Small crews who maintain power lines and masts carry steel fittings and tools up slopes that no vehicle can reach. They need a battery-electric heavy-lift hexacopter drone that takes a load of small, dense goods from the van to the work site, sets it down and comes back for the next. Two people drive out with it, unload it, ready it for flight and look after it with hand tools. Nobody should have to crawl beneath it to load or unload, and the load must never come loose because power fails. While people work at the standing aircraft, a control on it must keep rotors and cargo drives dead. It flies outdoors in dry weather, from grass, gravel and dust, at 0 to 35 °C. The crews already own chargers for 14-cell lithium batteries, and these must serve.

| Need | Target or limit |
|---|---|
| Number a year | 50 |
| Cargo | 20 kg |
| Largest single item | 200 x 70 x 70 mm |
| Mass ready to fly, without cargo | at most 35 kg |
| Width in flight, over the blade tips | at most 3.0 m |
| Stowed, standing in the van | at most 1.1 x 1.1 m, 1.3 m high |
| Battery voltage | 51.8 V nominal |
| Hover with full cargo, a fifth of the charge left | at least 15 min |
| Duty | 1,000 flights a year |
| One rotor lost with full cargo | controlled landing |
| Hard landing | twice the loaded weight, on one side |
| Ground slope, standing loaded | 15°, any way round |
| Cargo release | within 8 s of the command |
| Battery change | one person, no tools, nothing over 16 kg to lift |

---

**Six discs inside three metres, and inside a van**

I start from weight. The limit is 35 kg empty, but my first sum of pods, hinges, battery and cradle comes to about 40 kg, so I size everything for 60 kg loaded. Each rotor then hovers at 60 x 9.81 / 6 = 98 N.

In a regular hexagon the motors stand as far from each other as from the centre. With 812 mm (32 inch) propellers and 113 mm between discs, that distance is 925 mm, and the width over the tips is 2 x 925 + 812 = 2,662 mm. A 36 inch propeller would still fit within 3.0 m. Its motor would stand 1,027 mm out, however, and with arms that fold down the whole aircraft would have to stand 102 mm taller, on longer legs, when it is already too heavy. 28 inch propellers would need about a seventh more power, which cuts 19 minutes of hover to under 17, too close to the target for an estimate.

The arms fold straight down. If they folded sideways along the hub, each 631 mm arm would end 696 mm from the centre, or 1.39 m across. Folded down, opposite propellers reach 955 mm across, and the pods hang about 68 mm clear of the floor. That clearance sets the arm plane at 805 mm.

**Arm, hinge and hub**

At full speed a rotor gives 98 x (4,100 / 2,950)² = 190 N. Where the tube leaves its collar, that makes 190 x 0.58 = 110 N m. A 50 x 47 carbon tube sees 41 MPa. A 30 x 28 tube would see 172 MPa and is seven times less stiff, and a soft arm spoils control.

The 8 mm fold pin lies 33 mm under the tube's axis, so thrust closes the joint. The sleeve bears on the root block 45 to 61 mm above the pin, with at most 190 x 631 / 45 = 2.7 kN. Thrust does not load the arm's latch. This sprung hook on top only holds the arm up while its rotor stands still: about 2 kg at 631 mm, over a 71 mm lever, is some 170 N. Two friction linings squeezed with 2 kN brake the fold with 9 N m, so an arm that slips from the hand does not slam.

The hub is two 2 mm 6061 plates, 64 mm apart. At a root block the moment is 190 x 0.695 = 132 N m, or 2 kN in each plate. Two 4 mm dowels a plate take it, with 125 MPa of bearing pressure; the screws only clamp. A single 6 mm plate would weigh more and, over the block's 64 mm width, reach 344 MPa, beyond 6061's yield of 276.

**Rotor and battery**

A direct-drive outrunner needs 3.8 N m in hover and 7.3 at full thrust; it is rated for 4 and peaks at 7.5. On estimates that is too close: torque and heat must be measured, and the stator lengthened if they run over. The shaft runs in two 6001 bearings. With 98 N of thrust their calculated life is over 100,000 h, against some 320 h of flight a year. Blades are bought in matched pairs and fold on steel bushes.

Hover takes 6 x 3.8 N m x 309 rad/s = 7.0 kW at the shafts, or about 160 A at 85 % efficiency. Two 14-cell packs of 32 Ah in parallel give 0.8 x 64 / 160 = 0.32 h, about 19 minutes. They share one case of about 13.8 kg. Two separate cases would halve the lift but double the plugs and latches, and one is within the limit. It sits on top, because the cargo needs the room below. Three latches hold it, and ball detents keep them open, so one person has both hands free. The handle pulls up over the middle. The pack rises 28 mm, clears its pins and the tray's rim, and is drawn out to the front.

**Holding the cargo, then letting go**

A hook alone leaves the basket swinging, and someone must reach under the aircraft to hang it. Claws alone would have to open under the load and might drop one side first. I use both. The basket slides from behind along runners on the shut claws. The hook's wedge-shaped jaw then lifts it 1.5 mm off them, and in flight the runners stand 3 mm beside it and stop it swinging.

Loose steel fittings are half air, so 20 kg of them take 20 / (7.85 x 0.5) = 5.1 litres. The basket is therefore 244 mm wide, 210 mm long and 104 mm deep, and holds that level-full; at 164 mm long and 80 mm deep it would hold 3 litres, or about 12 kg. On the way in its rim passes 36 mm under the hook. It can hardly be longer, because the stops at its front swing out with the claws and clear the legs by 9 mm.

The load hangs straight under the hook's pivot, and the servo's crank rests on a stop 4° past dead centre. The claws' links lie 2 mm past theirs. Neither needs power to stay shut. At twice its weight the cargo pulls 392 N, which puts about 80 MPa in the 7075 jaw. To release, the actuator opens the claws (50 mm at 10 mm/s), then the servo turns 144° in 0.4 s. With the legs on the ground, the basket falls 80 mm.

**Making fifty**

At this volume metal parts are mostly milled, turned or laser-cut, and covers and the battery case are sintered in nylon, which needs no tools. The belly is vacuum-formed; front and rear halves are alike, so one tool with 3° of draft makes both. The only other mould is for the rubber feet, 200 a year. Tubes, motor windings, controllers, actuator, servo and radios are bought.

**Leads and order of work**

Two power leads and a signal lead run through each root block and tube, with a loop in the hub that pays out 40 mm when the arm folds. A chafed lead could start a fire, so each motor feed has its own 70 A fuse, soldered under the power board. Full thrust draws 7.3 x 429 / (0.85 x 51.8) = 71 A, which such a fuse carries for far longer than a gust lasts; hover takes 27 A. It breaks 100 kA, and to give that the full battery would need less than 0.6 mΩ, which its cells far exceed. The autopilot floats on gel mounts: four at 0.25 N/mm under 0.12 kg give about 14 Hz sideways, well below the rotors' 49 Hz. A tail button with two contacts parts the motors' pulse lines and the cargo drives' supplies in hardware.

The lower plate is built up first with root blocks, board, converters and cradle. The upper plate closes it, and its dowels are potted last, so the two plates need not match exactly. Legs and arms follow, then covers, tray and battery. The arms are plugged in through windows in the upper plate, which can be reached again once tray, shoulder covers and lid are off.

**Check against the brief**

- Number a year: the processes suit 50; not costed.
- Cargo 20 kg: six rotors give 1.9 times the loaded weight; to be tested in flight. As loose fittings it fills the basket to the rim; to be confirmed by a trial fill of 20 kg; if it spills, the walls must rise. Small parts need a liner over its 16 mm slots and the 36 x 44 mm openings in its front, not drawn yet.
- Largest item: met. It goes in through the 106 mm in front of the bail and slides back to the middle, under an arch 204 mm wide, so that the basket hangs level.
- Mass: missed, at about 40.4 kg. Pods and hinges are the first places to save. Before release 5.4 kg must go: at 55 kg loaded, hover takes (55 / 60)^1.5 = 0.88 of the power, so 19 minutes need 12 % less of the 12.6 kg of cells, which saves 1.5 kg. The other 3.9 kg must come off pods, hinges, hub and cradle; whether they can spare it is still to be worked out. The model that follows has none of these savings yet.
- Width in flight: met, 2,662 mm.
- Stowed: met, 955 mm across and 1,158 mm high.
- Voltage: met, 51.8 V. The crews' chargers must end at 58.8 V, still to be asked, and need an adapter lead to the battery's plug, which the model lacks.
- Hover: about 19 min calculated; to be tested.
- Duty: bearings last, if dust stays out; fatigue of blades and hinges is still to be worked out, the cells' life to be tested.
- Rotor lost: with the opposite one idling, four rotors carry 147 N each and their torques still cancel. That takes 5.7 N m, above the motors' rating, so the landing must be prompt. The two rotors beside each idle one turn alike, so tilt and heading cannot be steered apart; a landing that gives up heading must be worked out, then tested.
- Hard landing: 589 N on each of two legs, 159 mm off line, gives 147 MPa in the tube, whose limit its maker must still give. Tees and brackets are to be tested.
- Slope: met. Even with all the weight at the battery's middle, 993 mm up, it tips at 18°.
- Release: 5.4 s calculated. Held without power: met by both dead centres.
- Loading and unloading: from behind, standing between the rear arms with their blades turned aside. The basket's rear wall is about 230 mm inside the skids' ends, so nobody crawls beneath.
- Battery change: about 13.8 kg, no tools; the weight is to be confirmed.
- Lockout: the tail button does this, but whether one shorted lead or transistor can leave a drive live must be worked out before release. With rotors turning, the stop is the pilot's handset, since nobody should reach in.
- Dry weather and heat: the covers and pods have open vents; cooling and dust are to be tested, and so is hover time at 0 °C, where cells give less.

Weak spots still open: the hook servo is rated 1.8 N m but needs an estimated 2.2 for a moment as it lifts the basket; its maker must allow that, or a stronger one go in. Nothing clips the folded arms or blades, and a hard push on a folded pod loads the hinge's stop heavily: clips must be added, and the stop's stress worked out.

design.py (build123d, millimetres) builds the pieces and their assembly, and ends with product, the parts list, where each made piece names the folder of its shop programs. Its other words: bodies: what moves as one, the first standing still; joins: how the copies of a body hold; joints: a tree, each at 0 in the pose drawn; stops: copies that meet at the end of a range; loops: pins that close a linkage; springs: their two ends; cables: drawn only; order: each copy with the way it comes from, and how far; show: about six seconds of the product at work; carries: the load of its use; yearly: how many are made in a year; spec: the ratings, loads, sizes and flows of such a product; drives: what moves each axis; tools: tool points with their payload; balances: it walks, flies, swims or balances. Part 1 of 6:

FILE: design.py
"""Heavy-lift cargo hexacopter, 20 kg payload: six folding arms, top battery, claw cradle with release hook."""

import functools
import math

from build123d import *


# ---- Layout. The nose points to -y; heights count from the plane of the arms.
HUB_Z = 805
PAYLOAD = 20  # kg
ROTOR_R = 925
HINGE_R = 285  # joint face between root block and sleeve
ARM_ANGLES = [0, 60, 120, 180, 240, 300]
SIDE_ANGLES = [30, 90, 150, 210, 270, 330]
PROP_ANGLES = [95, -28, 29, 88, -35, 39]
SPINS = [1, -1, 1, -1, 1, -1]  # 1: anticlockwise from above
PITCH = {3: 0.5, 4: 0.7, 5: 0.8, 6: 1}
CLEAR = {3: 3.4, 4: 4.5, 5: 5.5, 6: 6.6}
TAPPING_D, TAPPING_PILOT, TAPPING_CLEAR, TAPPING_BOSS = 3.5, 2.8, 3.9, 8
LEAD_IN, BUSH_EDGE = 0.8, 0.3
SKIN = 1.2  # wall of the sintered covers

# ---- Hub frame
DECK = 32  # inner faces of the plates, above and below
PLATE_T, PLATE_FLAT, PLATE_CORNER = 2, 236, 251.5
PLATE_OUT = DECK + PLATE_T
HATCH_D = 210
PLATE_WINDOW = [(124, -30, 8), (186, -36, 8), (186, 36, 8), (124, 30, 8)]  # in line with each arm
SIDE_WINDOW = [(124, -16, 8), (152, -27, 8), (152, 27, 8), (124, 16, 8)]  # between the arms
FLOOR_WINDOWS = [(0, 0, 84, 120), (84, 0, 40, 100)]  # x, y, width, length
LEAD_WINDOW = [(122, 55, 10), (156, 55, 8), (156, 36, 8), (190, 36, 10)]  # one half; it passes a side module's leads, and steps in round the feet of two spacers
FLOOR_ARM_WINDOW = [(134, -28, 8), (190, -34, 8), (190, 34, 8), (134, 28, 8)]
FRAME_DOWEL, DOWEL_HOLE = (4, 8), 4.05  # bonded into root blocks and leg brackets, they carry the shear into the plates
UPPER_DOWEL, POTTING_D = (4, 12), 4.5  # these go in last, through the upper plate, and are potted with filled epoxy: each sets where its hole is, up to 0.25 off its seat's middle
SPACER_THREAD, POST_THREAD = 12, 19
SPACER_D, SPACER_AT = 8, [(165, -45), (165, 45)]  # on each side of the hexagon
POST_D, POST_AT, POST_TOP = 12, (64, 200), 86
CARGO_BOLT_AT = (75, 85)
TIE_W, TIE_T, TIE_FOOT, TIE_SPAN, TIE_SLOPE = 12, 3, 8, 88, 43  # a tie hangs each cargo bolt from the upper plate, close to a root block
GROMMET_AT, GROMMET = (0, -190), (6, 12, 17, 2, 13.6)  # bore, groove, flange, lip, barb
DRIVER_HOLE = 7
CABLE_PORTS = [(0, 100, 22), (*GROMMET_AT, GROMMET[1])]  # x, y, diameter

# ---- Root block, from the joint face
ROOT_W, ROOT_L, ROOT_NOSE, ROOT_CHAMFER = 64, 75, 33, 10
ROOT_ROOM = (24, -38, 25, 8.5)  # half width, floor, roof, corner
ROOT_WALL = 4  # behind the joint face
ROOT_RECESS = (-29, -5, -24, 18, 6, 5.5)  # from, to, bottom, top, corner, depth
ROOT_WINDOW = (-68, -37, 19, 6)  # from, to, half height, corner
FRAME_THREAD = 9.5  # depth of the M4 threads under the plates
ROOT_SCREWS, ROOT_DOWELS = [(x, y) for x in (-68, -42) for y in (-28, 28)], [(-55, -28), (-55, 28)]
CABLE_BORE = 42
FOLD_AT, KNUCKLE_R, KNUCKLE_W, KNUCKLE_L, KNUCKLE_LEDGE = (9, -33), 9, 41, 19, -22
FOLD_RELIEF = 0.4  # the knuckle swings clear of the root block, and the sleeve bears only with the top of its face
FOLD_PIN_D, FOLD_PIN_PLAY, FOLD_PIN_HEAD, FOLD_PIN_THREAD = 8, 0.03, (11, 3.5), (6, 11)  # the head slides in its ear, and stands so far out of it
FOLD_PIN_FLATS, FOLD_WASHER, FOLD_BUSH_L = 9, (6.4, 12, 1.6), 15
BUSH_D, BUSH_FLANGE = 10, (15, 1)  # plain bush 8 x 10
LINING, BRAKE_T, BRAKE_PLAY = (8.2, 17, 1), 2, 0.4  # squeezed with 2 kN, two linings brake the knuckle with 9 N m: an arm that is let go comes to rest before its stop
DISC_SPRING, DISC_SPRINGS = (8.2, 16, 0.9, 0.1), 2  # DIN 2093 A 16, nested: bore, outside, thickness, and what the nut leaves of a cone of 0.35
FOLD_STOP = (16, 12, -50, -62)  # a tongue meets the folded sleeve's keel 25 from the pin: width, root, from, to
FOLD_RANGE = 90

# ---- Latch, from its pivot; the same lever holds the arms and the battery
LATCH_AT, LATCH_REACH, LATCH_PIN, LATCH_EAR_R = (-12, 38), 21, 5, 6
PIN_PRESS, GLUE_GAP = 0.02, 0.05  # dowels are pressed into reamed holes, or bonded into wider ones, which also seals them
LATCH_W, LATCH_SLOT, LUG_W = 10, 10.4, 20
LATCH_PLAY, LATCH_HEEL = 0.1, (10.5, -5.8)  # with no pin under the hook, the heel stops the lever
LATCH_FACE = LATCH_REACH + LATCH_PIN / 2 + LATCH_PLAY
LATCH_OUTLINE = [(-20, 1), (-20, 8, 2), (0, 9, 30), (27.5, 9, 4), (33.5, 5, 1), (26, -3.5, 0.6), (LATCH_FACE, -3.5), (LATCH_FACE, 2.5, 2.1),
                 (13, 2.5, 3), (*LATCH_HEEL, 1), (-4, -5.2, 4), (-8, 1, 3)]
LATCH_PAD = (18, -8)  # thumb pad: width, front edge
LATCH_RANGE = 20
SPRING_AT, SPRING_D, SPRING_WIRE, SPRING_FREE, SPRING_COILS = -14.5, 6.5, 0.6, 19, 6
SPRING_SEATS, SPRING_POCKET = (-10.5, 3), 7

# ---- Tube collar, from its inner face; sleeve and pod both end in one
TUBE_D, TUBE_BORE, TUBE_PLAY, TUBE_STOP = 50, 47, 0.1, 4
COLLAR_FLAT, COLLAR_EDGE, COLLAR_BODY, COLLAR_L, COLLAR_RING = 28, 12, 52, 60, 54
LUG_TOP, LUG_SPAN, LUG_NOTCH = 38, (23, 51), (6, 3)
KEEL_Z, KEEL_SPAN, KEEL_W = -36, (26, 48), 14
PINCH_AT = [(29, 32.5), (45, 32.5)]
SLIT_W, SAW_D, SLIT_AT = 2, 63, (35, 51)  # centre of the saw where it stops
LOCATOR_X, LOCATOR_M = 36, 3

# ---- Pod, from the motor's axis
POD_BACK, POD_DECK, POD_BOTTOM, POD_WALL, POD_CORNER = -110, 6, -30, 1.5, 5.5
POD_TIP = 70
POD_PLAN = [(POD_BACK, 32), (-14, 64, 30), (30, 64, 14), (66, 38, 14), (POD_TIP, 14, 80)]
NECK_END, NECK_W, NECK_R, NECK_CHAMFER, NECK_FLARE = -58, 44, 20, 9, 14
NECK_ROOMS, POD_BOSS_W = [(-61, 40, 17, 17), (-68, 30, 24, 5.5)], 8  # end, width, roof, corner
NECK_ROOF = NECK_ROOMS[-1][2]
POD_CABLE_AT, POD_CABLE_BORE = (0, -4), 32  # passes the controller's plug, 28.3 across its corners
RECESS_SPAN, RECESS_Z, RECESS_DEPTH, RECESS_R = (0.2, 0.78), (-22, -4), 0.8, 16  # along the tapered wall
POD_VENT = (0.34, 0.64), 8, 2.5  # in the recess's floor: span, height, depth
POD_FLUTE = (2, [0.44], 8.5, 2.5)  # wall, place, radius and depth of the upright flute in each outer corner
POD_THREADS = (9, 8)  # depths for motor and lid
PLUG_X, PLUG_D = -90, 20
LAMP_Z, LAMP_D = -13, 8
LID_T = 0.8
ESC_SIZE, ESC_X, ESC_SCREWS = (84, 50, 17), 4, [(-26, 0), (34, 0)]
TUBE_L = ROTOR_R + POD_BACK - HINGE_R - 2 * TUBE_STOP

# ---- Motor: radius and height of its turned outlines
MOTOR_D, MOTOR_LUG_R, MOTOR_LUG_W, MOTOR_LUG_TOP = 104, 59, 12, 11
MOTOR_SCREWS = [(MOTOR_LUG_R * math.cos(math.radians(a)), MOTOR_LUG_R * math.sin(math.radians(a))) for a in (45, 135, 225, 315)]
BEARING = (12, 28, 8)  # 6001
BEARING_RING = 17.1
BEARING_Z = (54, 73)
CIRCLIP_GROOVE = (29.4, 1.3)  # DIN 472, 28 x 1.2
STATOR_Z, STATOR_BORE = 60, 34
BASE_FOOT = [(51.5, 3.5), (51.94, 4), (51.94, POD_DECK), (65, POD_DECK), (65, MOTOR_LUG_TOP)]
BASE_OUTSIDE = [(65, MOTOR_LUG_TOP), (52, 32), (52, 53.3), (51.3, 54), (19, 54), (19, STATOR_Z), (16.98, STATOR_Z), (16.98, 82.3), (16.3, 83)]
BASE_INSIDE = [(50.6, 3.5), (50.6, 51.5), (14.4, 51.5), (13.99, 51.9), (13.99, 81), (12, 81), (12, 83)]
BASE_VENTS = (6, 35, 22)  # count, radius, diameter
BASE_WEB_R, BASE_SPOTFACE = 52.5, 8
RING_OUTSIDE = [(55.2, 51), (56, 51.8), (56, 55.2), (55.2, 56)]
RING_INSIDE = [(52.4, 51), (52.03, 51.4), (52.03, 54), (50, 54), (50, 56)]
BELL_TOP = 120
BELL_OUTSIDE = [(55, 57), (55, 87), (52, 90), (31, 90), (28, 93), (28, 119), (27, BELL_TOP)]
BELL_INSIDE = [(53.9, 57), (53.5, 57.4), (53.5, 77), (53, 77), (53, 86), (51, 88), (29.5, 88), (26.5, 91), (26.5, 113), (7.5, 113), (7.5, BELL_TOP)]
BELL_VENTS = (10, 41.5, 15)
SHAFT_OUTSIDE = [(5.5, 54.3), (6, 54.8), (6, 81), (7.4, 81), (7.4, 112.5), (7.525, 113), (7.525, BELL_TOP), (9.48, BELL_TOP), (9.48, 122.5), (9, 123)]
SHAFT_BORE, SHAFT_BORE_END, SHAFT_THREAD_END = 11.5, 86, 68
SHAFT_WASHER = (5.3, 15, 2)
OUTER_SPACER, INNER_SPACER = (24.6, 27.9), (12.1, 15)
STATOR_D, STATOR_H, STATOR_SLOTS, STATOR_YOKE, TOOTH = 96, 16, 36, (33.5, 36), (2.6, 6.4, 1.5)  # tooth, head, head's depth
COIL_SPAN, COIL_W, COIL_H = (36.5, 46), 6.2, 24
IRON_D, IRON_Z, MAGNETS, MAGNET = (104.4, 106.96), (59, 77), 40, (3.5, 6.4)

# ---- Propeller, 32 x 11 inch
PROP_SCREWS = [(x, y) for x in (-11, 11) for y in (-11, 11)]  # 31 circle
BLADE_PIVOT, ROOT_D, ROOT_T, BLADE_BORE = 35, 30, 9, 8.3
HUB_T, HUB_END_W, HUB_WAIST_D, HUB_BOSS, HUB_BOSS_R, TOP_PLATE_T = 7, 28, 42, 30, 4, 4.5
TOP_PLATE_EDGE = 1.5
SPIGOT = (19, 3.3)
BLADE_BUSH, BLADE_WASHER = (6.1, 8), (8.4, 16, 1.6)
WAVE_WASHER, WAVE_GAP = (8.4, 16, 0.5), 0.7  # DIN 137: it sets the blade's friction, while the screw is tight on the bush
BLADE_GAP = WAVE_GAP + ROOT_T + 2 * BLADE_WASHER[2]
BLADE_SEAT = BELL_TOP + HUB_T
BLADE_Z = BLADE_SEAT + WAVE_GAP + BLADE_WASHER[2] + ROOT_T / 2
BLADE_LAND = 0.8  # thickness of the edges
# span from the pivot, leading edge, trailing edge, angle, thickness
BLADE_ROWS = [(6, 12.5, -12.5, 0, 7.6), (18, 15, -16, 1, 7), (33, 19, -26, 12, 5.4), (52, 24, -43, 20, 4.5), (78, 29, -52, 21, 4.3), (120, 28, -49, 16.5, 4),
              (185, 25, -41, 12, 3.4), (260, 20, -32, 8.8, 2.8), (328, 14, -22, 7.3, 2.2), (359, 11, -15, 7, 2), (371, 6, -9, 7, 1.8)]
BLADE_CAMBER = 0.04  # of the chord
BLADE_STATIONS = 28
BLADE_CONE = 1.2  # degrees up, so that the blade's own pull takes the bending of its thrust off the root
BLADE_FOLD, STOW = (-104.5, 108.5), 86  # back and forward, until the blade meets the hub; folded for transport

# ---- Landing gear
LEG_X, LEG_Y, LEG_LEAN, LEG_D, LEG_BORE = 208, 145, 13, 30, 28
FOOT_D, FOOT_DEPTH, FOOT_BORE, SKID_L = 50, 34, 29, 664
SKID_Z = FOOT_D / 2 - HUB_Z
LEG_REACH = -SKID_Z / math.cos(math.radians(LEG_LEAN))  # from the arm plane to the skid's axis
SKID_X = LEG_X - SKID_Z * math.tan(math.radians(LEG_LEAN))
BARREL_W, BARREL_SPAN, BARREL_R, BARREL_EDGE, LEG_TOP = 36, (0, 92), 16, 12, 14
WEB_W, WEB_CORNER = BARREL_W - 2 * BARREL_EDGE, 5.5
WEB_OUTLINE = [(0, -DECK), (-78, -DECK), (-78, DECK), (-30, DECK), (-22, 0, 8), (-8, -8)]
WEB_POCKET, WEB_FLOOR = [(-73, -19, 5.5), (-73, 19, 5.5), (-33, 19, 5.5), (-23, -19, 5.5)], 2  # the floor passes the leg's moment between the plates as shear
LEG_CORE = (22, 6)  # diameter and top of the room above the leg's end
LEG_SCREWS, LEG_DOWELS = [(x, 0) for x in (-70, -54, -38)], [(-62, 0), (-46, 0)]
LEG_LUG, LEG_PINCH = (29, 54), [(23.5, -63), (23.5, -83)]  # reach, start; across and along the leg
LEG_SLIT_AT = (43, -66)
TEE_D, TEE_HALF, TEE_H, TEE_SEAT = 40, 32, 80, 18
TEE_LUG, TEE_LUG_W, TEE_PINCH, TEE_SLIT_FROM = [(15, 26), (31, 40, 4), (31, 62, 4), (15, 74)], 12, (24.5, 51), 24
TEE_WASHER = (4.3, 9, 0.8)
TEE_BEAD = (41, 7)  # round the mouth of the socket

# ---- Covers: distance from the centre and height
COWL = [(239, -PLATE_OUT), (239, 38), (192, 72)]
COWL_TOP, COWL_OPENING, COWL_LIP, SEAM = 72, 150, (143, 2), 0.2
ARM_NOTCH = (246, 32.6)  # from this radius, half width
FACET = ([(202, -58), (233, -82), (233, 82), (202, 58)], 1.5)  # raised field on each slope
CREASE, CREASE_W = [(200, 44), (217, 22), (235, 62)], 2.5  # it parts a facet from each end of the field
RIM = (178, 188, 46, 4)  # from, to, half length, height
VENTS, VENT_PITCH, VENT_SIZE = 5, 10, (4, 34)
COVER_BOSS, COVER_SEAT = (12.4, 9), 38
SHOULDER = [(PLATE_OUT + 0.4, 160, 249, 36), (58, 160, 249, 36), (83, 164, 218, 29)]  # height, from, to, half width
SHOULDER_SCREWS = [(194, -18), (194, 18)]
SHOULDER_BUMP = (226, 242, 13, 76)
SHOULDER_RING = (203, 12, 19, 1.5)  # place, inside, outside, height
SHOULDER_RIM = (2.5, 1)  # width and height, round the top
NOSE_PLAN = [(190, 66), (262, 106), (286, 60), (283, 56), (283, 53), (292, 50)]  # a groove runs beside the middle facet
NOSE = [(-34, [(190, 60), (256, 98), (278, 59), (275, 55), (275, 52), (284, 49)]), (-22, NOSE_PLAN), (46, NOSE_PLAN),
        (COWL_TOP, [(190, 66), (222, 80), (240, 54), (237, 50), (237, 47), (245, 44)])]
CHIN = [(-56, [(238, 34), (270, 28)]), (-33, [(238, 56), (280, 44)])]
NOSE_DIMPLE = (275, 80, 12, 12)  # place, height, diameter
STOP_D, STOP_BOSS, PANEL_NUT_T = 16, (26, 5), 3
GNSS_AT, GNSS_SOCKET, GNSS_FLANGE, GNSS_NUT = (163, 0), (10, 0.75, 12), (13, 3), (12, 2.5)  # M8 panel socket, IEC 61076-2-104, in a side panel's top: thread, pitch, length
GNSS_PLUG, GNSS_THREAD, GNSS_SEAT = (12.5, 19, 24), (8, 1, 6.5), -3.5  # its angled plug: body, height of the bend, arm; thread, pitch, length
LID_DUCT, DUCT_FLANGE, GASKET_T = (28, 78, 111), 6, 4  # size and top of the duct round the battery socket; its gasket meets the tray
LID_RIBS = (50, 230, 6)  # place, length, height
BELLY_WALL, BELLY_DRAFT, BELLY_STANDOFF = 1.5, 3, (15, 3)  # the standoff's length and stud
FRAME_Y, FRAME_T, FRAME_FLANGE = 65.2, 3, 97  # the cargo frames that carry the belly
BAND = FRAME_Y + FRAME_T + BELLY_STANDOFF[0] + BELLY_WALL  # the flat face that is screwed on
# height, half width, half length, corner
BELLY = [(-37.5, 110, 175, 30), (-150, 110, 162, 30), (-222, 99, BAND + 2, 9), (-226, 98, BAND, 8), (-278, 98, BAND, 8), (-281, 100, BAND + 2, 8), (-299, 100, BAND + 2, 8), (-306, 94, BAND - 4, 8)]
BELLY_SCREWS = [(-50, -236), (50, -236), (-76, -268), (76, -268)]
BELLY_ARM_PORT, BELLY_HOOK_PORT = (24, -258, 69), (26, 42)
BELLY_LEAD_AT, BELLY_LEAD_D = (92, -172), 8
BELLY_SEAM = (5, 1)  # width and height of the ridge down its middle
MODULE_X, MODULE_HALF, MODULE_CHAMFER, MODULE_BOTTOM, MODULE_BEVEL = (112, 196), 132, 38, -188, 26
MODULE_SCREWS = [(117, -98), (117, 98), (191, -70), (191, 70)]
MODULE_RIB, MODULE_VENTS = (150, 5, 3), (3, 12, 4, 44)
MODULE_BEZEL = (40, 70, 2.5, 1.5)  # oval round the vents in each corner: width, height, rim, rise
MODULE_LEAD_AT = (126, -128)
UNIT_X, UNIT_SCREWS = 142, [(0, -40), (0, 40)]
RADIO_SIZE, COMPUTER_SIZE = (30, 110, 64), (40, 120, 86)
WHIP_AT, WHIP, SMA = [(126, 108), (160, 68)], (10, 80), (6.35, 0.706, 9)  # the radio's antennas hang under its module; thread, pitch, length

# ---- Nose sensor, from the middle of its back
SENSOR_AT, SENSOR_DEPTH, SENSOR_RECESS = (-234, -118), 58, (7, 3)
SENSOR_FACE = [(48, 48, 12), (48, -28, 8), (28, -50, 8)]
SENSOR_NECK = (28, 34, 60)
LENSES = [(x, z) for x in (-21, 21) for z in (22, -12)]
LENS_D, WINDOW_D, WINDOW_T, BEZEL_D = 14, 20, 1.5, 27
SENSOR_LAMPS, SENSOR_RIB = [(x, -34) for x in (-19, 0, 19)], (-22, 36, 5)  # the rib between the lenses: from, to, width
SENSOR_SCREWS = [(x, z) for x in (-42.5, 42.5) for z in (34, -22)]
BRACKET_T, BRACKET_FOOT = 2, 204
SENSOR_PORT, SENSOR_GROMMET = (0, 5), (10, 16, 21, 2, 17.6)
RADAR_SIZE, RADAR_Y, RADAR_SCREWS = (72, 22, 46), -216, [(-24, 0), (24, 0)]

# ---- Electrics in the hub
BOARD_R, BOARD_T, BOARD_LIFT, BOARD_SCREWS = 92, 3.2, 10, [(x, y) for x in (-52, 52) for y in (-30, 30)]
BOARD_TOP = BOARD_LIFT + BOARD_T - DECK
SOCKET_R, SOCKET_SIZE, PLUG_L, POLE_R, POLE_PITCH, POLE_HOLE = 63, (27, 26, 13), 20, 67, 13, 4.5
TERMINAL_HOLE, TERMINAL_LAND, TERMINAL_FLANGE, TERMINAL_D, TERMINAL_H = 14, 26, (24, 2), 18, 10  # soldered brass terminal with an M10 thread, 500 A
TERMINALS, SIGNAL_R = [(-16, -24), (16, -24)], 54
FUSE, FUSE_FOOT, FUSE_AT = (10.3, 38), (8, 5, 5.75), [(12.5 * (k - 2.5), 20) for k in range(6)]  # diameter, length; foot's width, thickness, height to the axis. They hang into the lower plate's middle window
MAIN_BEND, MAIN_OFFSET = 37, 54  # the main leads' radius, and the height over which they move across to their poles
LUG_PALM, LUG_BARREL = (18.5, 2.6, 10.5), (12.4, 10, 15, 37)  # 50 mm2: width, thickness, hole; diameter, bore, from, to
PORTS = {"payload converter": (-19, 81), "servo converter": (19, 81), "avionics converter A": (12, -82), "avionics converter B": (-12, -82), "cargo board": (0, 66),
         "autopilot supply A": (75, 32), "autopilot supply B": (65, 49), "autopilot motors": (0, -50), "autopilot data": (0, 28), "computer": (-70, 42), "radio": (70, -42),
         "radar": (-70, -42), "stop button A": (-8, 42), "stop button B": (0, 42), "battery manager": (9, 42)}
CARGO_PORTS = {"supply": (0, -15), "actuator": (-21, 16), "servo": (21, 16), "computer": (-6, 16), "radio": (6, 16)}
LOOP_AT, POWER_LOOP, SIGNAL_LOOP = 158, 26, 22  # place and radii of the slack in the arms' leads
STANDOFF_L, DAMPER, DAMPER_PLATE, PILLAR_L = 20, (15, 15), 1.5, 6
DAMPER_WAIST = 7  # the autopilot floats at 14 Hz sideways and 26 Hz upright, well under the rotors' 49 and the blades' 98
AVIONICS_TRAY, AVIONICS_T, AVIONICS_NOTCH = (120, 76), 1.5, (40, 23)  # the notch leaves 10 round the main leads: half width, floor
AUTOPILOT_SIZE, AUTOPILOT_CUBE = (90, 44, 17), (38, 38, 16)
CONVERTER_SIZE, CONVERTER_Y, CONVERTER_SCREWS = (60, 32, 16), (200, 134, -122, -158), [(-22, 0), (22, 0)]
CARGO_BOARD, CARGO_BOARD_T, CARGO_BOARD_Z, CARGO_BOARD_SCREWS = (96, 44), 1.6, -118, [(x, y) for x in (-43, 43) for y in (-17, 17)]

# ---- Battery and tray
TRAY_Z, TRAY_T, TRAY_PLAY, TRAY_RIM = 116, 2, 1, 16
RIM_FLARE = (10, 35)  # length and angle: it leads the battery in from 6 aside, before a pin is touched
PACK_W, PACK_L, PACK_H, PACK_R, PACK_SPLIT, PACK_WALL = 262, 360, 144, 20, 76, 1.6
TRAY_END_RIMS, TRAY_SIDE_RIMS = [(-112, -78), (-50, -27), (27, 50), (78, 112)], [(-160, -118), (-72, -22), (22, 160)]
TRAY_EAR = 10  # metal round the post screws
TRAY_WINDOWS = [(68, y, 90, 90) for y in (-106, 0, 106)]
BEARER = (162, 28, 6, 10, 3)  # length, width, chamfer, rib's width, rib's height
BEARER_SEAM = (3.2, 0.5)  # width and depth, down the middle of its front
BEARER_POCKET, BEARER_STEP = (116, 23, 23), (7, 26.3)  # width, length, depth; behind the bevel it is deeper
BEARER_END_POCKET = (74, 9, 23, 21)  # place, width, length, depth
BOX_SIDE, BOX_WALL, BOX_L = 20, 1.5, 334  # box section under the tray and the masts
RAIL_X, RAIL_D, RAIL_BORE = 44, 16, 14
RAIL_Z, RAIL_L = TRAY_Z - TRAY_T - BOX_SIDE / 2, 2 * (POST_AT[1] + BEARER_STEP[0]) - 1
PACK_LATCH_OFF, PACK_LATCH_Z, PACK_CATCH_DROP, PACK_SLOT = 14, 145, 0.3, 13  # the sintered tub gets more play than a milled ear
PACK_LATCH_SIDES = [(0, PACK_W / 2, -95), (180, PACK_W / 2, 95), (90, PACK_L / 2, 98)]  # direction, wall, place along it; the third holds the rear down
PACK_PINS, PACK_GUIDES, PACK_LIFT = 14, 18, 28  # it lifts off its pins and over the rim, and is drawn out to the front
KEEPER_BACK, KEEPER_FOOT, KEEPER_CORNER, KEEPER_SCREWS = -12.5, (12, 18, 6), 4.5, [(7, -12), (7, 12)]
DETENT_AT, DETENT_Y, DETENT_LUG, DIMPLE_D = (-16, -0.4), 9.3, (-11, 2.2), 2.5  # a ball holds a battery latch shut, or open while the battery is lifted
DETENT, DETENT_BALL = (5, 12), (3, 0.9)  # thread and length; diameter and stroke
HOOP_Y, HOOP_W, HOOP_T, HOOP_LAND, HOOP_END, SPINE_W, SPINE_T, SPINE_END, STRAP_SCREW = 135, 22, 1, 2, 30, 48, 1, 15, 11
PACK_LINES, PACK_RIBS, PACK_SEAM_X = (50, 104), (56, 84), 72  # raised lines on the flanks, ribs on the lid, seams on the ends
HANDLE_W, HANDLE_T, HANDLE_END, HANDLE_HEAD = 30, 9, 100, (66, 26)  # it lies on the spine, with its head on the front hoop
HANDLE_LEGS, HANDLE_LEG_D, HANDLE_GUIDE, HANDLE_LIFT, HANDLE_WASHER = [(0, -70), (0, 70)], 12, (20, 12), 40, (4.3, 20, 1.25)  # and pulls up for a hand
GAUGE = (72, 118, 166, 20, 8)  # width, from, to, height, slope
GAUGE_SCREWS, GAUGE_BUTTON_D = [(-16, 153), (16, 153)], 12
CELLS_SIZE, CELLS_X, CELL_COUNT = (104, 240, 120), 68.5, 14  # a stack has 12 to swell, and 9 of foam beside it
MAT_T, MAT_SQUEEZE, SIDE_PAD = 8, 0.25, (140, 56, 12)  # foam under and beside the cells
CELLS_Z = PACK_WALL + (1 - MAT_SQUEEZE) * MAT_T
PAD_SIZE, PAD_X = (20, 210, 20), (30, 98)  # foam in the lid
WEB_T, CHANNEL_H, BULKHEAD_H, LID_WEB_H = 1.3, 40, 60, 20  # webs round the cells carry the floor and the handle
PACK_VENTS, PACK_VENT = (36, 44, 52, 60), (3, 22)  # air for the battery manager
PACK_SEAT = 12  # top of the bosses under plug and battery manager
BMS_SIZE, BMS_Y, BMS_SCREWS = (150, 42, 12), 144, [(-68, 0), (68, 0)]
CONNECTOR_Y, POLES, POLE_D, GUIDES, GUIDE_D = 63, [(0, -13), (0, 13)], 10, [(0, -24), (0, 24)], 5
PACK_PLUG, PACK_SOCKET, SOCKET_EARS = (24, 58, 20), (26, 76, 18), [(0, -33), (0, 33)]
PLUG_EARS, PLUG_EAR_T, PLUG_FLOAT = [(0, -43), (0, 43)], 2.5, 1.6  # the plug floats further than the battery can shift in its tray
PLUG_GROMMET, PLUG_SLEEVE = (5, 10, 14, 2, 11.6), (3.7, 12, 1)  # bore, flange, its thickness
PLUG_EAR_Z, PLUG_GRIP = PACK_SEAT + 2 * PLUG_GROMMET[3], 3 * PLUG_GROMMET[3] + PLUG_EAR_T
MAST_AT, MAST_D, MAST_BORE, MAST_TOP = (152, 0), 12, 10, 318
MAST_BASE = [(5.4, -29), (6, -28.4), (6, -2), (5.2, -2), (5.2, 0), (13, 0), (13, 6), (9, 10), (9, 57), (8, 58)]
MAST_SOCKET, MAST_WAY, MAST_CLEAR = 30, 8, 12.5  # the way passes the receiver's plug, 7.5 across its corners
MAST_SPACER = (MAST_CLEAR, 16.5, BOX_SIDE - 2 * BOX_WALL - 0.05)  # inside the beam, so that the nut does not crush it
STEM_BEAD = (17, 10)  # at the lower end of the sleeve on the mast
PUCK_D, DISH_H, DISH_STEM, DOME_H, PUCK_SCREWS = 74, 18, (15, 72), 17, [(-20, 0), (20, 0)]
PUCK_PORT = (8, 6, 5)  # the receiver's socket

# ---- Cradle
FRAME_OUTLINE = [(90, -PLATE_OUT), (90, -262, 20), (92, -294, 11), (66, -294, 10), (62, -250, 8), (40, -250, 8), (36, -281, 6), (18, -283, 4), (18, -299, 4)]
FRAME_WINDOWS = [(12, 77, -92, -58), (12, 37, -136, -100), (49, 77, -136, -100), (12, 77, -228, -144), (12, 31, -258, -236)]  # from, to, bottom, top
FLANGE_NOTCH = (58, 79)  # half width and floor, between the bolts
BRACE_X, BRACE_T, BRACE_BAR, BRACE_TAB, BRACE_SCREWS = 34, 1.5, 12, (17, 14), [(25, -49), (25, -276)]  # two crosses brace the frames fore and aft
CLAW_AT, CLAW_Y, CLAW_T = (80, -282), 64, 4
LEVER_PIN, CLAW_KNEE, CLAW_WRIST = (4, 30), (55, -66), (80, -325)
CLAW_SLOPE = (9, 10), (70, -58)
CLAW_OUTLINE = [(-4, 38, 7), (12, 38, 7), (*CLAW_SLOPE[0], 12), (*CLAW_SLOPE[1], 20), (94, -338, 12), (66, -338, 10), (37, -320, 8), (35, -286, 14), (62, -264, 10),
                (50, -134, 10), (26, -112, 8), (28, -50, 10), (-13, -5, 12)]
CLAW_COVER, CLAW_COVER_T, CLAW_COVER_SCREWS = (40, 82), 1.6, [(47, -6.5), (75, -6.5)]  # between the arms, along their slope
CLAW_WINDOW, CLAW_SLOT = [(36, -74, 2.5), (54, -88, 2.5), (52, -120, 2.5), (35, -106, 2.5)], ((62, -140), (74, -256), 7)
CROSS_D, CROSS_BORE, CROSS_THREAD = 10, 5, 13.5  # drawn tube, tapped M6
JAW_T, JAW_RANGE, JAW_REST, STOP_R, INDEX_R, INDEX_D = 4, 60, 95, 21, 36, 4
STOP_SLOT = 5.6
TOE_TIP, TOE_TOP, TOE_UNDER = -124, -137, -151  # the tips pass 19 under the basket, even if it hangs 8 degrees askew
SEAT_AT, SEAT_W, RAMP_ANGLE = (-35, -119.5), 15, 25  # ramps then set it level, on to flat runners that lie 1.5 under and 3 beside the hung basket
RUNNER_T, RUNNER_H, RUNNER_END, RUNNER_FLARE, RUNNER_LUG = 4, 9, 76, (8, 28, -5), (14, 8)  # the flare takes the basket in from 11 aside and 5 low
RUNNER_STOP = (-103, -121, 20)  # from, to, height: the bevels of the basket's front meet these, with the roller under the hook
LEDGE_AT, RAMP_RUN = (SEAT_AT[0] + RUNNER_T, SEAT_AT[1] - RUNNER_T), 1 / math.tan(math.radians(RAMP_ANGLE))
RAMP = [(SEAT_AT[0] - SEAT_W - (SEAT_AT[1] - z) * RAMP_RUN, z, r) for z, r in ((TOE_TOP, 20), (LEDGE_AT[1], 4))]
JAW_OUTLINE = [(-15, 48, 10), (9, 48, 10), (14, -6, 20), (21, -38, 10), (21, -128, 8), (-72, TOE_UNDER, 20), (TOE_TIP, TOE_UNDER, 4), (TOE_TIP, TOE_TOP, 8), *RAMP,
               (*LEDGE_AT, 1), (LEDGE_AT[0], -42, 8), (-14, -14, 10)]
JAW_WINDOW = [(-22, -48, 4), (4, -40, 4), (4, -114, 4), (-22, -114, 4)]
TOE_AT, TOE_LUG_AT, TOE_LUG, TOE_LUG_SCREWS = (-48, -135), (-108, -144), (22, 22, 54), [(-6, 0), (6, 0)]
TOE_DIMPLE = (-8.5, 5, 2)  # in the lug's nose: place, diameter, depth
GUARD_X, GUARD_Z, GUARD_SCREWS = (9, 21), (-120, -44), [(14, -52), (14, -112)]
STROKE, OVERRUN, TOGGLE = 50, 1, 2  # shut, the yoke stands on the end of its guides, 2 past the links' dead centre, and the actuator carries no load
ACTUATOR_Z, ACTUATOR_BODY, ACTUATOR_ROD, ACTUATOR_EYE, ROD_EYE_W = -64, (36, 20, 117), 12, 16, 10
YOKE_D, YOKE_END, SPIGOT_PLAY, YOKE_PLAY, STACK_PLAY = 8, (6, 4), 0.03, 0.05, 0.1
LINK_T, LINK_EYE, LINK_WAIST, YOKE_SPACER = 3, 14, 7, (8.2, 10)
CLIP_Y, CLIP_GROOVE = 59.6, (6, 0.75)  # DIN 6799; links and clips stand close to the frames, where the pins hardly bend
BEAM_SLOT, BEAM_THREAD = (24, 40, 14), 11
BEAM_W, BEAM_Z, BEAM_SCREWS, TONGUE_END = 28, (-298, -286), [(-7, -292), (7, -292)], -320

# ---- Hook, from the jaw's pivot
HOOK_Z, HOOK_T, HOOK_EDGE, HOOK_RANGE, HOOK_PIN = -502, 8, 1.5, 90, 6
PEAR = [(12, -32, 20), (22, -54, 22), (22, -84, 22)]  # the ring's right half
PEAR_EYE = [(0, -21), (4.5, -27, 4), (4.5, -38, 12), (13, -54, 13), (13, -73, 13)]
HOOK_BOSS_R, HOOK_LEVER, HOOK_NECK = 8, 12, (15.5, -5, 6)
HOOK_WEDGE = [(-6, -84, 12), (-17, -78.5), (-18, -74.5), (-3, -73)]  # the jaw's tip runs under a roller that stands up to 3.5 low, and lifts the basket off the runners
HORN_HEEL, HORN_GAP = (-10.5, -65), 0.5  # the heel keeps the roller on the jaw; it leaves 2.5 beside it, and its bevel leads it in
HORN_STRAP, HORN_SCREWS = [(-15, -14, 20), (-15, 36, 3), (-3, 36, 3), (-3, 10), (-9, 7, 3.2), (-9, -8, 3.2), (-0.3, -14)], [(-9, 16), (-9, 29)]
CHEEK_GAP, CHEEK_T = (-8, 4.2), (3, 6)  # front and rear
HOOK_SPACER = (6.1, 9)
CHEEK = [(24, BEAM_Z[0] - HOOK_Z), (24, 150, 10), (21, 130, 10), (21, 50, 4), (16, 42, 4), (16, -12, 8)]
CHEEK_WINDOWS, CHEEK_SLOT, CHEEK_BOLTS = [((x, 152), (x, 172), 10) for x in (-11, 11)], ((4, 14), (4, 34), 7), [(-7, 193), (7, 193)]
CHEEK_PORTS = [((side * 6, 52), (side * 10, 52), 6) for side in (-1, 1)]
SERVO_Z, CRANK_R, CRANK_REST, PUSH_PIN = 102, 9.5, -90, 3  # shut, the crank stands 4 degrees past dead centre on its stop, and the servo carries no load
PUSH_EYE = 7.5
SERVO_CASE, SERVO_AXIS, SERVO_EARS, SERVO_UP, SERVO_DOWN = (40.4, 20), 10.1, (54.5, 2.5), 10, 26.7  # standard servo
SERVO_HOLES = [(x, y) for x in (-34.85, 14.65) for y in (-5, 5)]
SERVO_SET = 0.7  # it slides so far each way on its screws, which sets the shut jaw
ROLLER, ROLLER_CORE = (16, 11), (5, 12.4, 12)  # yoke track roller NATR 5: outside, width; bore, side washers, width. The loaded basket rolls off the jaw on it
SHACKLE_W, SHACKLE_T, SHACKLE_DROP = 12, 3, 23  # with the bail it closes a loop round the ring
STUD_Z = HOOK_Z + PEAR_EYE[-1][1] + ROLLER[0] / 2

# ---- Basket, from the middle of its underside
BASKET_Z, BASKET_W, BASKET_L, BASKET_H, BASKET_T, BASKET_BEND = -725, 244, 210, 104, 1.5, 2
BASKET_SLOTS, BASKET_SLOT_PITCH, BASKET_SLOT = 4, 50, (36, 44)
BASKET_ARCH = (172, 100)  # corner and radius of the rear wall's arch, which balances the front, so that the basket hangs level
FASCIA_T, FASCIA_WALL, FASCIA_SCREWS = 12, 2, [(x, z) for x in (-108, 108) for z in (18, 88)]
BAIL_Y, BAIL_T, BAIL_TAB = 6, 3, 30
BAIL = [(0, 169, 14), (BASKET_W / 2 - BASKET_T, 104)], [(102, 44), (102, 88, 8), (0, 142, 20)]  # upper and lower edge
BAIL_SCREWS = [(-12, 54), (-12, 70)]


# ---- Sizes that follow from those above
def polar(radius, degrees, centre=(0, 0)):
    return centre[0] + radius * math.cos(math.radians(degrees)), centre[1] + radius * math.sin(math.radians(degrees))


def turned(points, *angles):
    """The points, turned about the origin by each of the angles."""
    return [(*polar(math.hypot(*p[:2]), a + math.degrees(math.atan2(p[1], p[0]))), *p[2:]) for a in angles for p in points]


def four(x, y):
    return [(x, y), (-x, y), (-x, -y), (x, -y)]


def shifted(points, du, dv):
    return [(p[0] + du, p[1] + dv, *p[2:]) for p in points]


def flipped(points):
    """The points mirrored in the second axis, in the opposite order."""
    return [(-p[0], *p[1:]) for p in reversed(points)]


def mirrored(points):
    """The points mirrored in the first axis, in the opposite order."""
    return [(p[0], -p[1], *p[2:]) for p in reversed(points)]


def crank_angle(pin):
    """Where the servo's crank stands when the hook jaw's pin is at that place."""
    span = math.dist(pin, (0, SERVO_Z))
    return math.degrees(math.atan2(pin[1] - SERVO_Z, pin[0]) + math.acos((CRANK_R**2 + span**2 - PUSH_ROD_L**2) / (2 * CRANK_R * span)))


def lever_angle(yoke_z):
    """Where the right claw's lever stands when the yoke is at that height."""
    span = math.dist(CLAW_AT, (0, yoke_z))
    return math.degrees(math.atan2(yoke_z - CLAW_AT[1], -CLAW_AT[0]) - math.acos((CLAW_LEVER**2 + span**2 - LINK_L**2) / (2 * CLAW_LEVER * span)))


BEARING_GAP = BEARING_Z[1] - BEARING_Z[0] - BEARING[2]
CATCH_AT = (LATCH_AT[0] + LATCH_REACH, LATCH_AT[1])
LINING_Y = KNUCKLE_W / 2 + LINING[2]
BRAKE_Y = LINING_Y + BRAKE_T
FORK_FACES = (-BRAKE_Y - BRAKE_PLAY, LINING_Y)
FOLD_WASHER_Y = ROOT_W / 2 + DISC_SPRINGS * DISC_SPRING[2] + DISC_SPRING[3]
CLAW_LEVER, YOKE_Z, LINK_REACH = math.hypot(*LEVER_PIN), CLAW_AT[1] + LEVER_PIN[1] - TOGGLE, CLAW_AT[0] + LEVER_PIN[0]
LINK_L = math.hypot(LINK_REACH, TOGGLE)
CLAW_RANGE = lever_angle(YOKE_Z + STROKE) - lever_angle(YOKE_Z)
SLOPE_ANGLE = math.degrees(math.atan2(CLAW_SLOPE[1][1] - CLAW_SLOPE[0][1], CLAW_SLOPE[1][0] - CLAW_SLOPE[0][0]))
CLAW_COVER_HOLES = shifted(turned(CLAW_COVER_SCREWS, SLOPE_ANGLE), *CLAW_SLOPE[0])
LINK_Y = [CLIP_Y - k * (LINK_T + STACK_PLAY) for k in (1, 2)]  # inner faces of the outer and the inner links
YOKE_SPACER_L = LINK_Y[1] - ROD_EYE_W / 2 - 2 * STACK_PLAY
ANCHOR_Y = CLIP_Y - YOKE_SPACER_L - 2 * STACK_PLAY  # faces of the actuator's lug
JAW_PIN, CRANK_PIN = polar(HOOK_LEVER, -HOOK_RANGE / 2), polar(CRANK_R, CRANK_REST, (0, SERVO_Z))
PUSH_ROD_L = math.dist(JAW_PIN, CRANK_PIN)
CRANK_STOP = (CRANK_PIN[0] - (PUSH_EYE + PUSH_PIN) / 2, CRANK_PIN[1])
SERVO_RANGE = math.floor(crank_angle(polar(HOOK_LEVER, HOOK_RANGE / 2)) - CRANK_REST)
LEG_L, MAST_FOOT = LEG_REACH - LEG_TOP - TEE_SEAT, TRAY_Z + MAST_BASE[-1][1] - MAST_SOCKET
DIMPLE_AT = turned([DETENT_AT], -LATCH_RANGE)[0]
PACK_CATCH = (LATCH_REACH - PACK_CATCH_DROP, 0)
HANDLE_LEG_L = SPINE_T + HANDLE_GUIDE[1] + HANDLE_LIFT
ROOT_HOLES = turned(shifted(ROOT_SCREWS, HINGE_R, 0), *ARM_ANGLES)
LEG_HOLES = [p for x, _ in LEG_SCREWS for p in four(LEG_X + x, LEG_Y)]
DOWEL_HOLES = turned(shifted(ROOT_DOWELS, HINGE_R, 0), *ARM_ANGLES) + [p for x, _ in LEG_DOWELS for p in four(LEG_X + x, LEG_Y)]
DOWEL_DEPTH, POTTING_DEPTH = FRAME_DOWEL[1] - PLATE_T, UPPER_DOWEL[1] - PLATE_T
TIE_ANGLES = [angle for angle in ARM_ANGLES if angle % 180]
TIE_HOLES = [polar(TIE_SPAN, angle, bolt) for angle, bolt in zip(TIE_ANGLES, four(*CARGO_BOLT_AT))]
SPACER_HOLES = turned(SPACER_AT, *SIDE_ANGLES)
MAST_HOLES = [MAST_AT, *flipped([MAST_AT])]
MODULE_HOLES = turned(MODULE_SCREWS, 0, 180)
CONVERTER_HOLES = [p for y in CONVERTER_Y for p in shifted(CONVERTER_SCREWS, 0, y)]
RADAR_HOLES = shifted(RADAR_SCREWS, 0, RADAR_Y)


# ---- Features. Each works in the open BuildPart, along an axis from a to b; points are (x, y), (x, z) or (y, z).
def across(axis, at):
    return {"X": Plane.YZ.offset(at), "Y": Plane.XZ.offset(-at), "Z": Plane.XY.offset(at)}[axis]


def outline(corners, plane=Plane.XY):
    """A sketch through the corners; a third number rounds that corner."""
    turn = sum(a[0] * b[1] - a[1] * b[0] for a, b in zip(corners, [*corners[1:], corners[0]]))
    with BuildSketch(plane) as sketch:
        Polygon(*[c[:2] for c in corners[:: 1 if turn > 0 else -1]], align=None)
        for c in corners:
            if len(c) > 2 and c[2]:
                fillet(sketch.vertices().sort_by_distance((c[0], c[1], 0))[0], c[2])
    return sketch.sketch


def box(u0, u1, v0, v1, r=0):
    return [(u0, v0, r), (u1, v0, r), (u1, v1, r), (u0, v1, r)]


def centred(w, h, r=0):
    return box(-w / 2, w / 2, -h / 2, h / 2, r)


def discs(centres, d):
    with BuildSketch() as sketch:
        with Locations(*[c[:2] for c in centres]):
            Circle(d / 2)
    return sketch.sketch


def slot(start, end, width):
    with BuildSketch() as sketch:
        SlotArc(Edge.make_line(start, end), width)
    return sketch.sketch


def leaving(sketch, vertex):
    """The directions in which an outline leaves a vertex."""
    return [e % t * (1 - 2 * t) for e in sketch.edges() for t in (0, 1) if (e @ t - Vector(vertex)).length < 1e-4]


def sharp(sketch):
    """The vertices at which an outline has a corner."""
    return [v for v in sketch.vertices() if len(ways := leaving(sketch, v)) == 2 and abs(ways[0].dot(ways[1])) < 0.999]


def inside_corners(sketch):
    return [v for v in sharp(sketch) if not sketch.face().is_inside(sum(leaving(sketch, v), Vector(v)))]


def pad(axis, shape, a, b, mode=Mode.ADD):
    sketch = outline(shape) if isinstance(shape, list) else shape
    extrude(across(axis, min(a, b)) * sketch, abs(b - a), dir=getattr(Axis, axis).direction, mode=mode)


def pocket(axis, shape, a, b):
    pad(axis, shape, a, b, Mode.SUBTRACT)


def boss(axis, centres, d, a, b):
    pad(axis, discs(centres, d), a, b)


def hole(axis, centres, d, a, b):
    pocket(axis, discs(centres, d), a, b)


def blind_thread(axis, centres, m, a, b):
    """Tapped from a to b; the core hole runs three pitches further."""
    hole(axis, centres, m, a, b)
    hole(axis, centres, m - PITCH[m], b, b + math.copysign(3 * PITCH[m], b - a))


def spin(profile, mode=Mode.ADD):
    """Revolves an outline of (radius, z) about the z axis."""
    revolve(outline(profile, Plane.XZ), Axis.Z, mode=mode)


def solid_of(profile):
    """An outside profile, closed along the axis."""
    return [(0, profile[0][1]), *profile, (0, profile[-1][1])]


def rims(part, d, at=None):
    """The circular edges of that diameter; with at, the one nearest to that point."""
    found = part.edges().filter_by(GeomType.CIRCLE).filter_by(lambda e: abs(2 * e.radius - d) < 0.001)
    return found if at is None else min(found, key=lambda e: (e.arc_center - Vector(at)).length)

def bent(path, t, r):
    """The section of a sheet of thickness t that lies left of a path, bent at its corners to the inside radius r."""
    ways = [(Vector(b) - Vector(a)).normalized() for a, b in zip(path, path[1:])]
    near, far = [], []
    for p, before, after in zip(path, [ways[0], *ways], [*ways, ways[-1]]):
        left = Vector(-before.Y - after.Y, before.X + after.X) * (t / (1 + before.dot(after)))
        turn = before.cross(after).Z
        near.append((*p, turn and r + t * (turn > 0)))
        far.append((p[0] + left.X, p[1] + left.Y, turn and r + t * (turn < 0)))
    return near + far[::-1]


def inset(corners, wall):
    with BuildSketch() as sketch:
        add(outline(corners))
        if wall:
            offset(amount=-wall, kind=Kind.INTERSECTION)
    return sketch.sketch


def faceted(levels, wall=0):
    """A body through flat outlines (z, corners), or the room that a wall leaves in it sideways."""
    with BuildPart() as body:
        loft([across("Z", z) * inset(corners, wall) for z, corners in levels], ruled=True)
    return body.part


def ends_moved(levels, first, last):
    """The levels with the first and the last raised by so much: a floor, a roof or an open end."""
    return [(levels[0][0] + first, levels[0][1]), *levels[1:-1], (levels[-1][0] + last, levels[-1][1])]


# ---- Hub frame
def plate_blank():
    """What both hub plates share: the hexagon, and the screws and dowels of root blocks, leg brackets and spacers."""
    half = (PLATE_FLAT - PLATE_CORNER * math.cos(math.radians(30))) * 2
    with BuildPart() as plate:
        pad("Z", turned([(PLATE_CORNER, -half), (PLATE_CORNER, half)], *ARM_ANGLES), 0, PLATE_T)
        hole("Z", ROOT_HOLES + LEG_HOLES + SPACER_HOLES, CLEAR[4], 0, PLATE_T)
        hole("Z", DOWEL_HOLES, DOWEL_HOLE, 0, PLATE_T)
        hole("Z", four(*POST_AT), CLEAR[5], 0, PLATE_T)
    return plate.part


def make_upper_plate():
    with BuildPart() as plate:
        add(plate_blank())
        hole("Z", [(0, 0)], HATCH_D, 0, PLATE_T)
        hole("Z", MODULE_HOLES, DRIVER_HOLE, 0, PLATE_T)
        hole("Z", TIE_HOLES, CLEAR[4], 0, PLATE_T)
        for angle in ARM_ANGLES:
            pocket("Z", turned(PLATE_WINDOW, angle), 0, PLATE_T)
        for angle in SIDE_ANGLES[1::3]:
            pocket("Z", turned(SIDE_WINDOW, angle), 0, PLATE_T)
    return plate.part


def make_lower_plate():
    with BuildPart() as plate:
        add(plate_blank())
        for x, y in four(LEG_X + BARREL_W / 2, LEG_Y):  # the leg brackets' barrels pass here
            pocket("Z", shifted(centred(2 * BARREL_W - 2, BARREL_W + 4, 4), x, y), 0, PLATE_T)
        hole("Z", four(*CARGO_BOLT_AT), CLEAR[6], 0, PLATE_T)
        hole("Z", BOARD_SCREWS + RADAR_HOLES, CLEAR[4], 0, PLATE_T)
        hole("Z", CONVERTER_HOLES, CLEAR[3], 0, PLATE_T)
        hole("Z", MODULE_HOLES, TAPPING_CLEAR, 0, PLATE_T)
        for x, y, d in CABLE_PORTS:
            hole("Z", [(x, y)], d, 0, PLATE_T)
        for x, y, w, length in FLOOR_WINDOWS:
            for at in {x, -x}:
                pocket("Z", shifted(centred(w, length, 10), at, y), 0, PLATE_T)
        for angle in ARM_ANGLES:
            pocket("Z", turned(FLOOR_ARM_WINDOW if angle in TIE_ANGLES else LEAD_WINDOW + mirrored(LEAD_WINDOW), angle), 0, PLATE_T)
    return plate.part


def make_cargo_tie():
    """From its cargo bolt; it lies on the lower plate and under the upper one."""
    top, knee = DECK - TIE_T, TIE_FOOT + 4
    run = (top + DECK) / math.tan(math.radians(TIE_SLOPE))
    with BuildPart() as tie:
        pad("Y", bent([(-TIE_FOOT, -DECK), (knee, -DECK), (knee + run, top), (TIE_SPAN + TIE_FOOT, top)], TIE_T, TIE_T), -TIE_W / 2, TIE_W / 2)
        hole("Z", [(0, 0)], CLEAR[6], -DECK, -top)
        hole("Z", [(TIE_SPAN, 0)], 4, top, DECK)
    return tie.part


def tapped_rod(d, length, m, depth):
    with BuildPart() as rod:
        boss("Z", [(0, 0)], d, 0, length)
        chamfer(rims(rod, d), LEAD_IN / 2)
        blind_thread("Z", [(0, 0)], m, 0, depth)
        blind_thread("Z", [(0, 0)], m, length, length - depth)
    return rod.part


def make_plate_spacer():
    return tapped_rod(SPACER_D, 2 * DECK, 4, SPACER_THREAD)


def make_post_spacer():
    return tapped_rod(POST_D - 2, 2 * DECK, 5, POST_THREAD)


def sleeve(bore, d, length, edge=0):
    with BuildPart() as ring:
        boss("Z", [(0, 0)], d, 0, length)
        if edge:
            chamfer(rims(ring, d), edge)
        hole("Z", [(0, 0)], bore, 0, length)
    return ring.part


# ---- Folding arm
def latch_ear(at, foot):
    """Side outline of an ear that stands on z = foot and is round about a pin."""
    return [(at[0] - LATCH_EAR_R, foot), (at[0] + LATCH_EAR_R, foot), (at[0] + LATCH_EAR_R, at[1] + LATCH_EAR_R, LATCH_EAR_R - 0.5), (at[0] - LATCH_EAR_R, at[1] + LATCH_EAR_R, LATCH_EAR_R - 0.5)]


def latch_fork(at, foot):
    """Two ears with the pin's hole, in the open BuildPart."""
    for side in (-1, 1):
        pad("Y", latch_ear(at, foot), side * LATCH_SLOT / 2, side * LUG_W / 2)
    hole("Y", [at], LATCH_PIN + GLUE_GAP, -LUG_W / 2, LUG_W / 2)


def dowel_seats(centres):
    hole("Z", centres, DOWEL_HOLE, -DECK, DOWEL_DEPTH - DECK)
    hole("Z", centres, POTTING_D, DECK, DECK - POTTING_DEPTH)


def make_root_block():
    half, heel = ROOT_W / 2, FOLD_AT[1] - KNUCKLE_R
    room_half, room_floor, room_roof, room_r = ROOT_ROOM
    (stop_w, stop_root, stop_top, stop_end), stop_face = FOLD_STOP, FOLD_AT[0] + KEEL_Z - FOLD_AT[1]
    with BuildPart() as block:
        nose = [(half, heel), (half, DECK - ROOT_CHAMFER), (half - ROOT_CHAMFER, DECK)]
        pad("X", nose + flipped(nose), -ROOT_NOSE, 0)
        for side, face in zip((-1, 1), FORK_FACES):
            pad("Y", box(-ROOT_L, -ROOT_NOSE, -DECK, DECK), side * room_half, side * half)  # cheeks between the plates
            pad("Y", box(0, FOLD_AT[0], heel, heel + 2 * KNUCKLE_R), face, side * half)
            boss("Y", [FOLD_AT], 2 * KNUCKLE_R, face, side * half)
        tongue = [(0, room_floor), (0, stop_top), (stop_face, stop_top), (stop_face, stop_end), (0, stop_end), (-stop_root, heel, WEB_CORNER), (-2 * stop_root, heel), (-2 * stop_root, room_floor)]
        pad("Y", tongue, -stop_w / 2, stop_w / 2)
        pocket("X", box(-room_half, room_half, room_floor, room_roof, room_r), -ROOT_NOSE, -ROOT_WALL)
        pocket("Y", box(*ROOT_WINDOW[:2], -ROOT_WINDOW[2], *ROOT_WINDOW[2:]), -half, half)
        for side in (-1, 1):
            pocket("Y", box(*ROOT_RECESS[:5]), side * half, side * (half - ROOT_RECESS[5]))
        hole("X", [(0, 0)], CABLE_BORE, -ROOT_WALL, 0)
        chamfer(rims(block, CABLE_BORE, (0, 0, 0)), LEAD_IN)
        hole("Y", [FOLD_AT], FOLD_PIN_D, -half, half)
        hole("Y", [FOLD_AT], FOLD_PIN_HEAD[0], -half, 0)
        chamfer(rims(block, FOLD_PIN_HEAD[0], (FOLD_AT[0], -half, FOLD_AT[1])), LEAD_IN / 2)
        latch_fork(LATCH_AT, DECK)
        hole("Z", [(LATCH_AT[0] + SPRING_AT, 0)], SPRING_POCKET, LATCH_AT[1] + SPRING_SEATS[0], DECK)
        for side in (-1, 1):
            blind_thread("Z", ROOT_SCREWS, 4, side * DECK, side * (DECK - FRAME_THREAD))
        dowel_seats(ROOT_DOWELS)
    return block.part
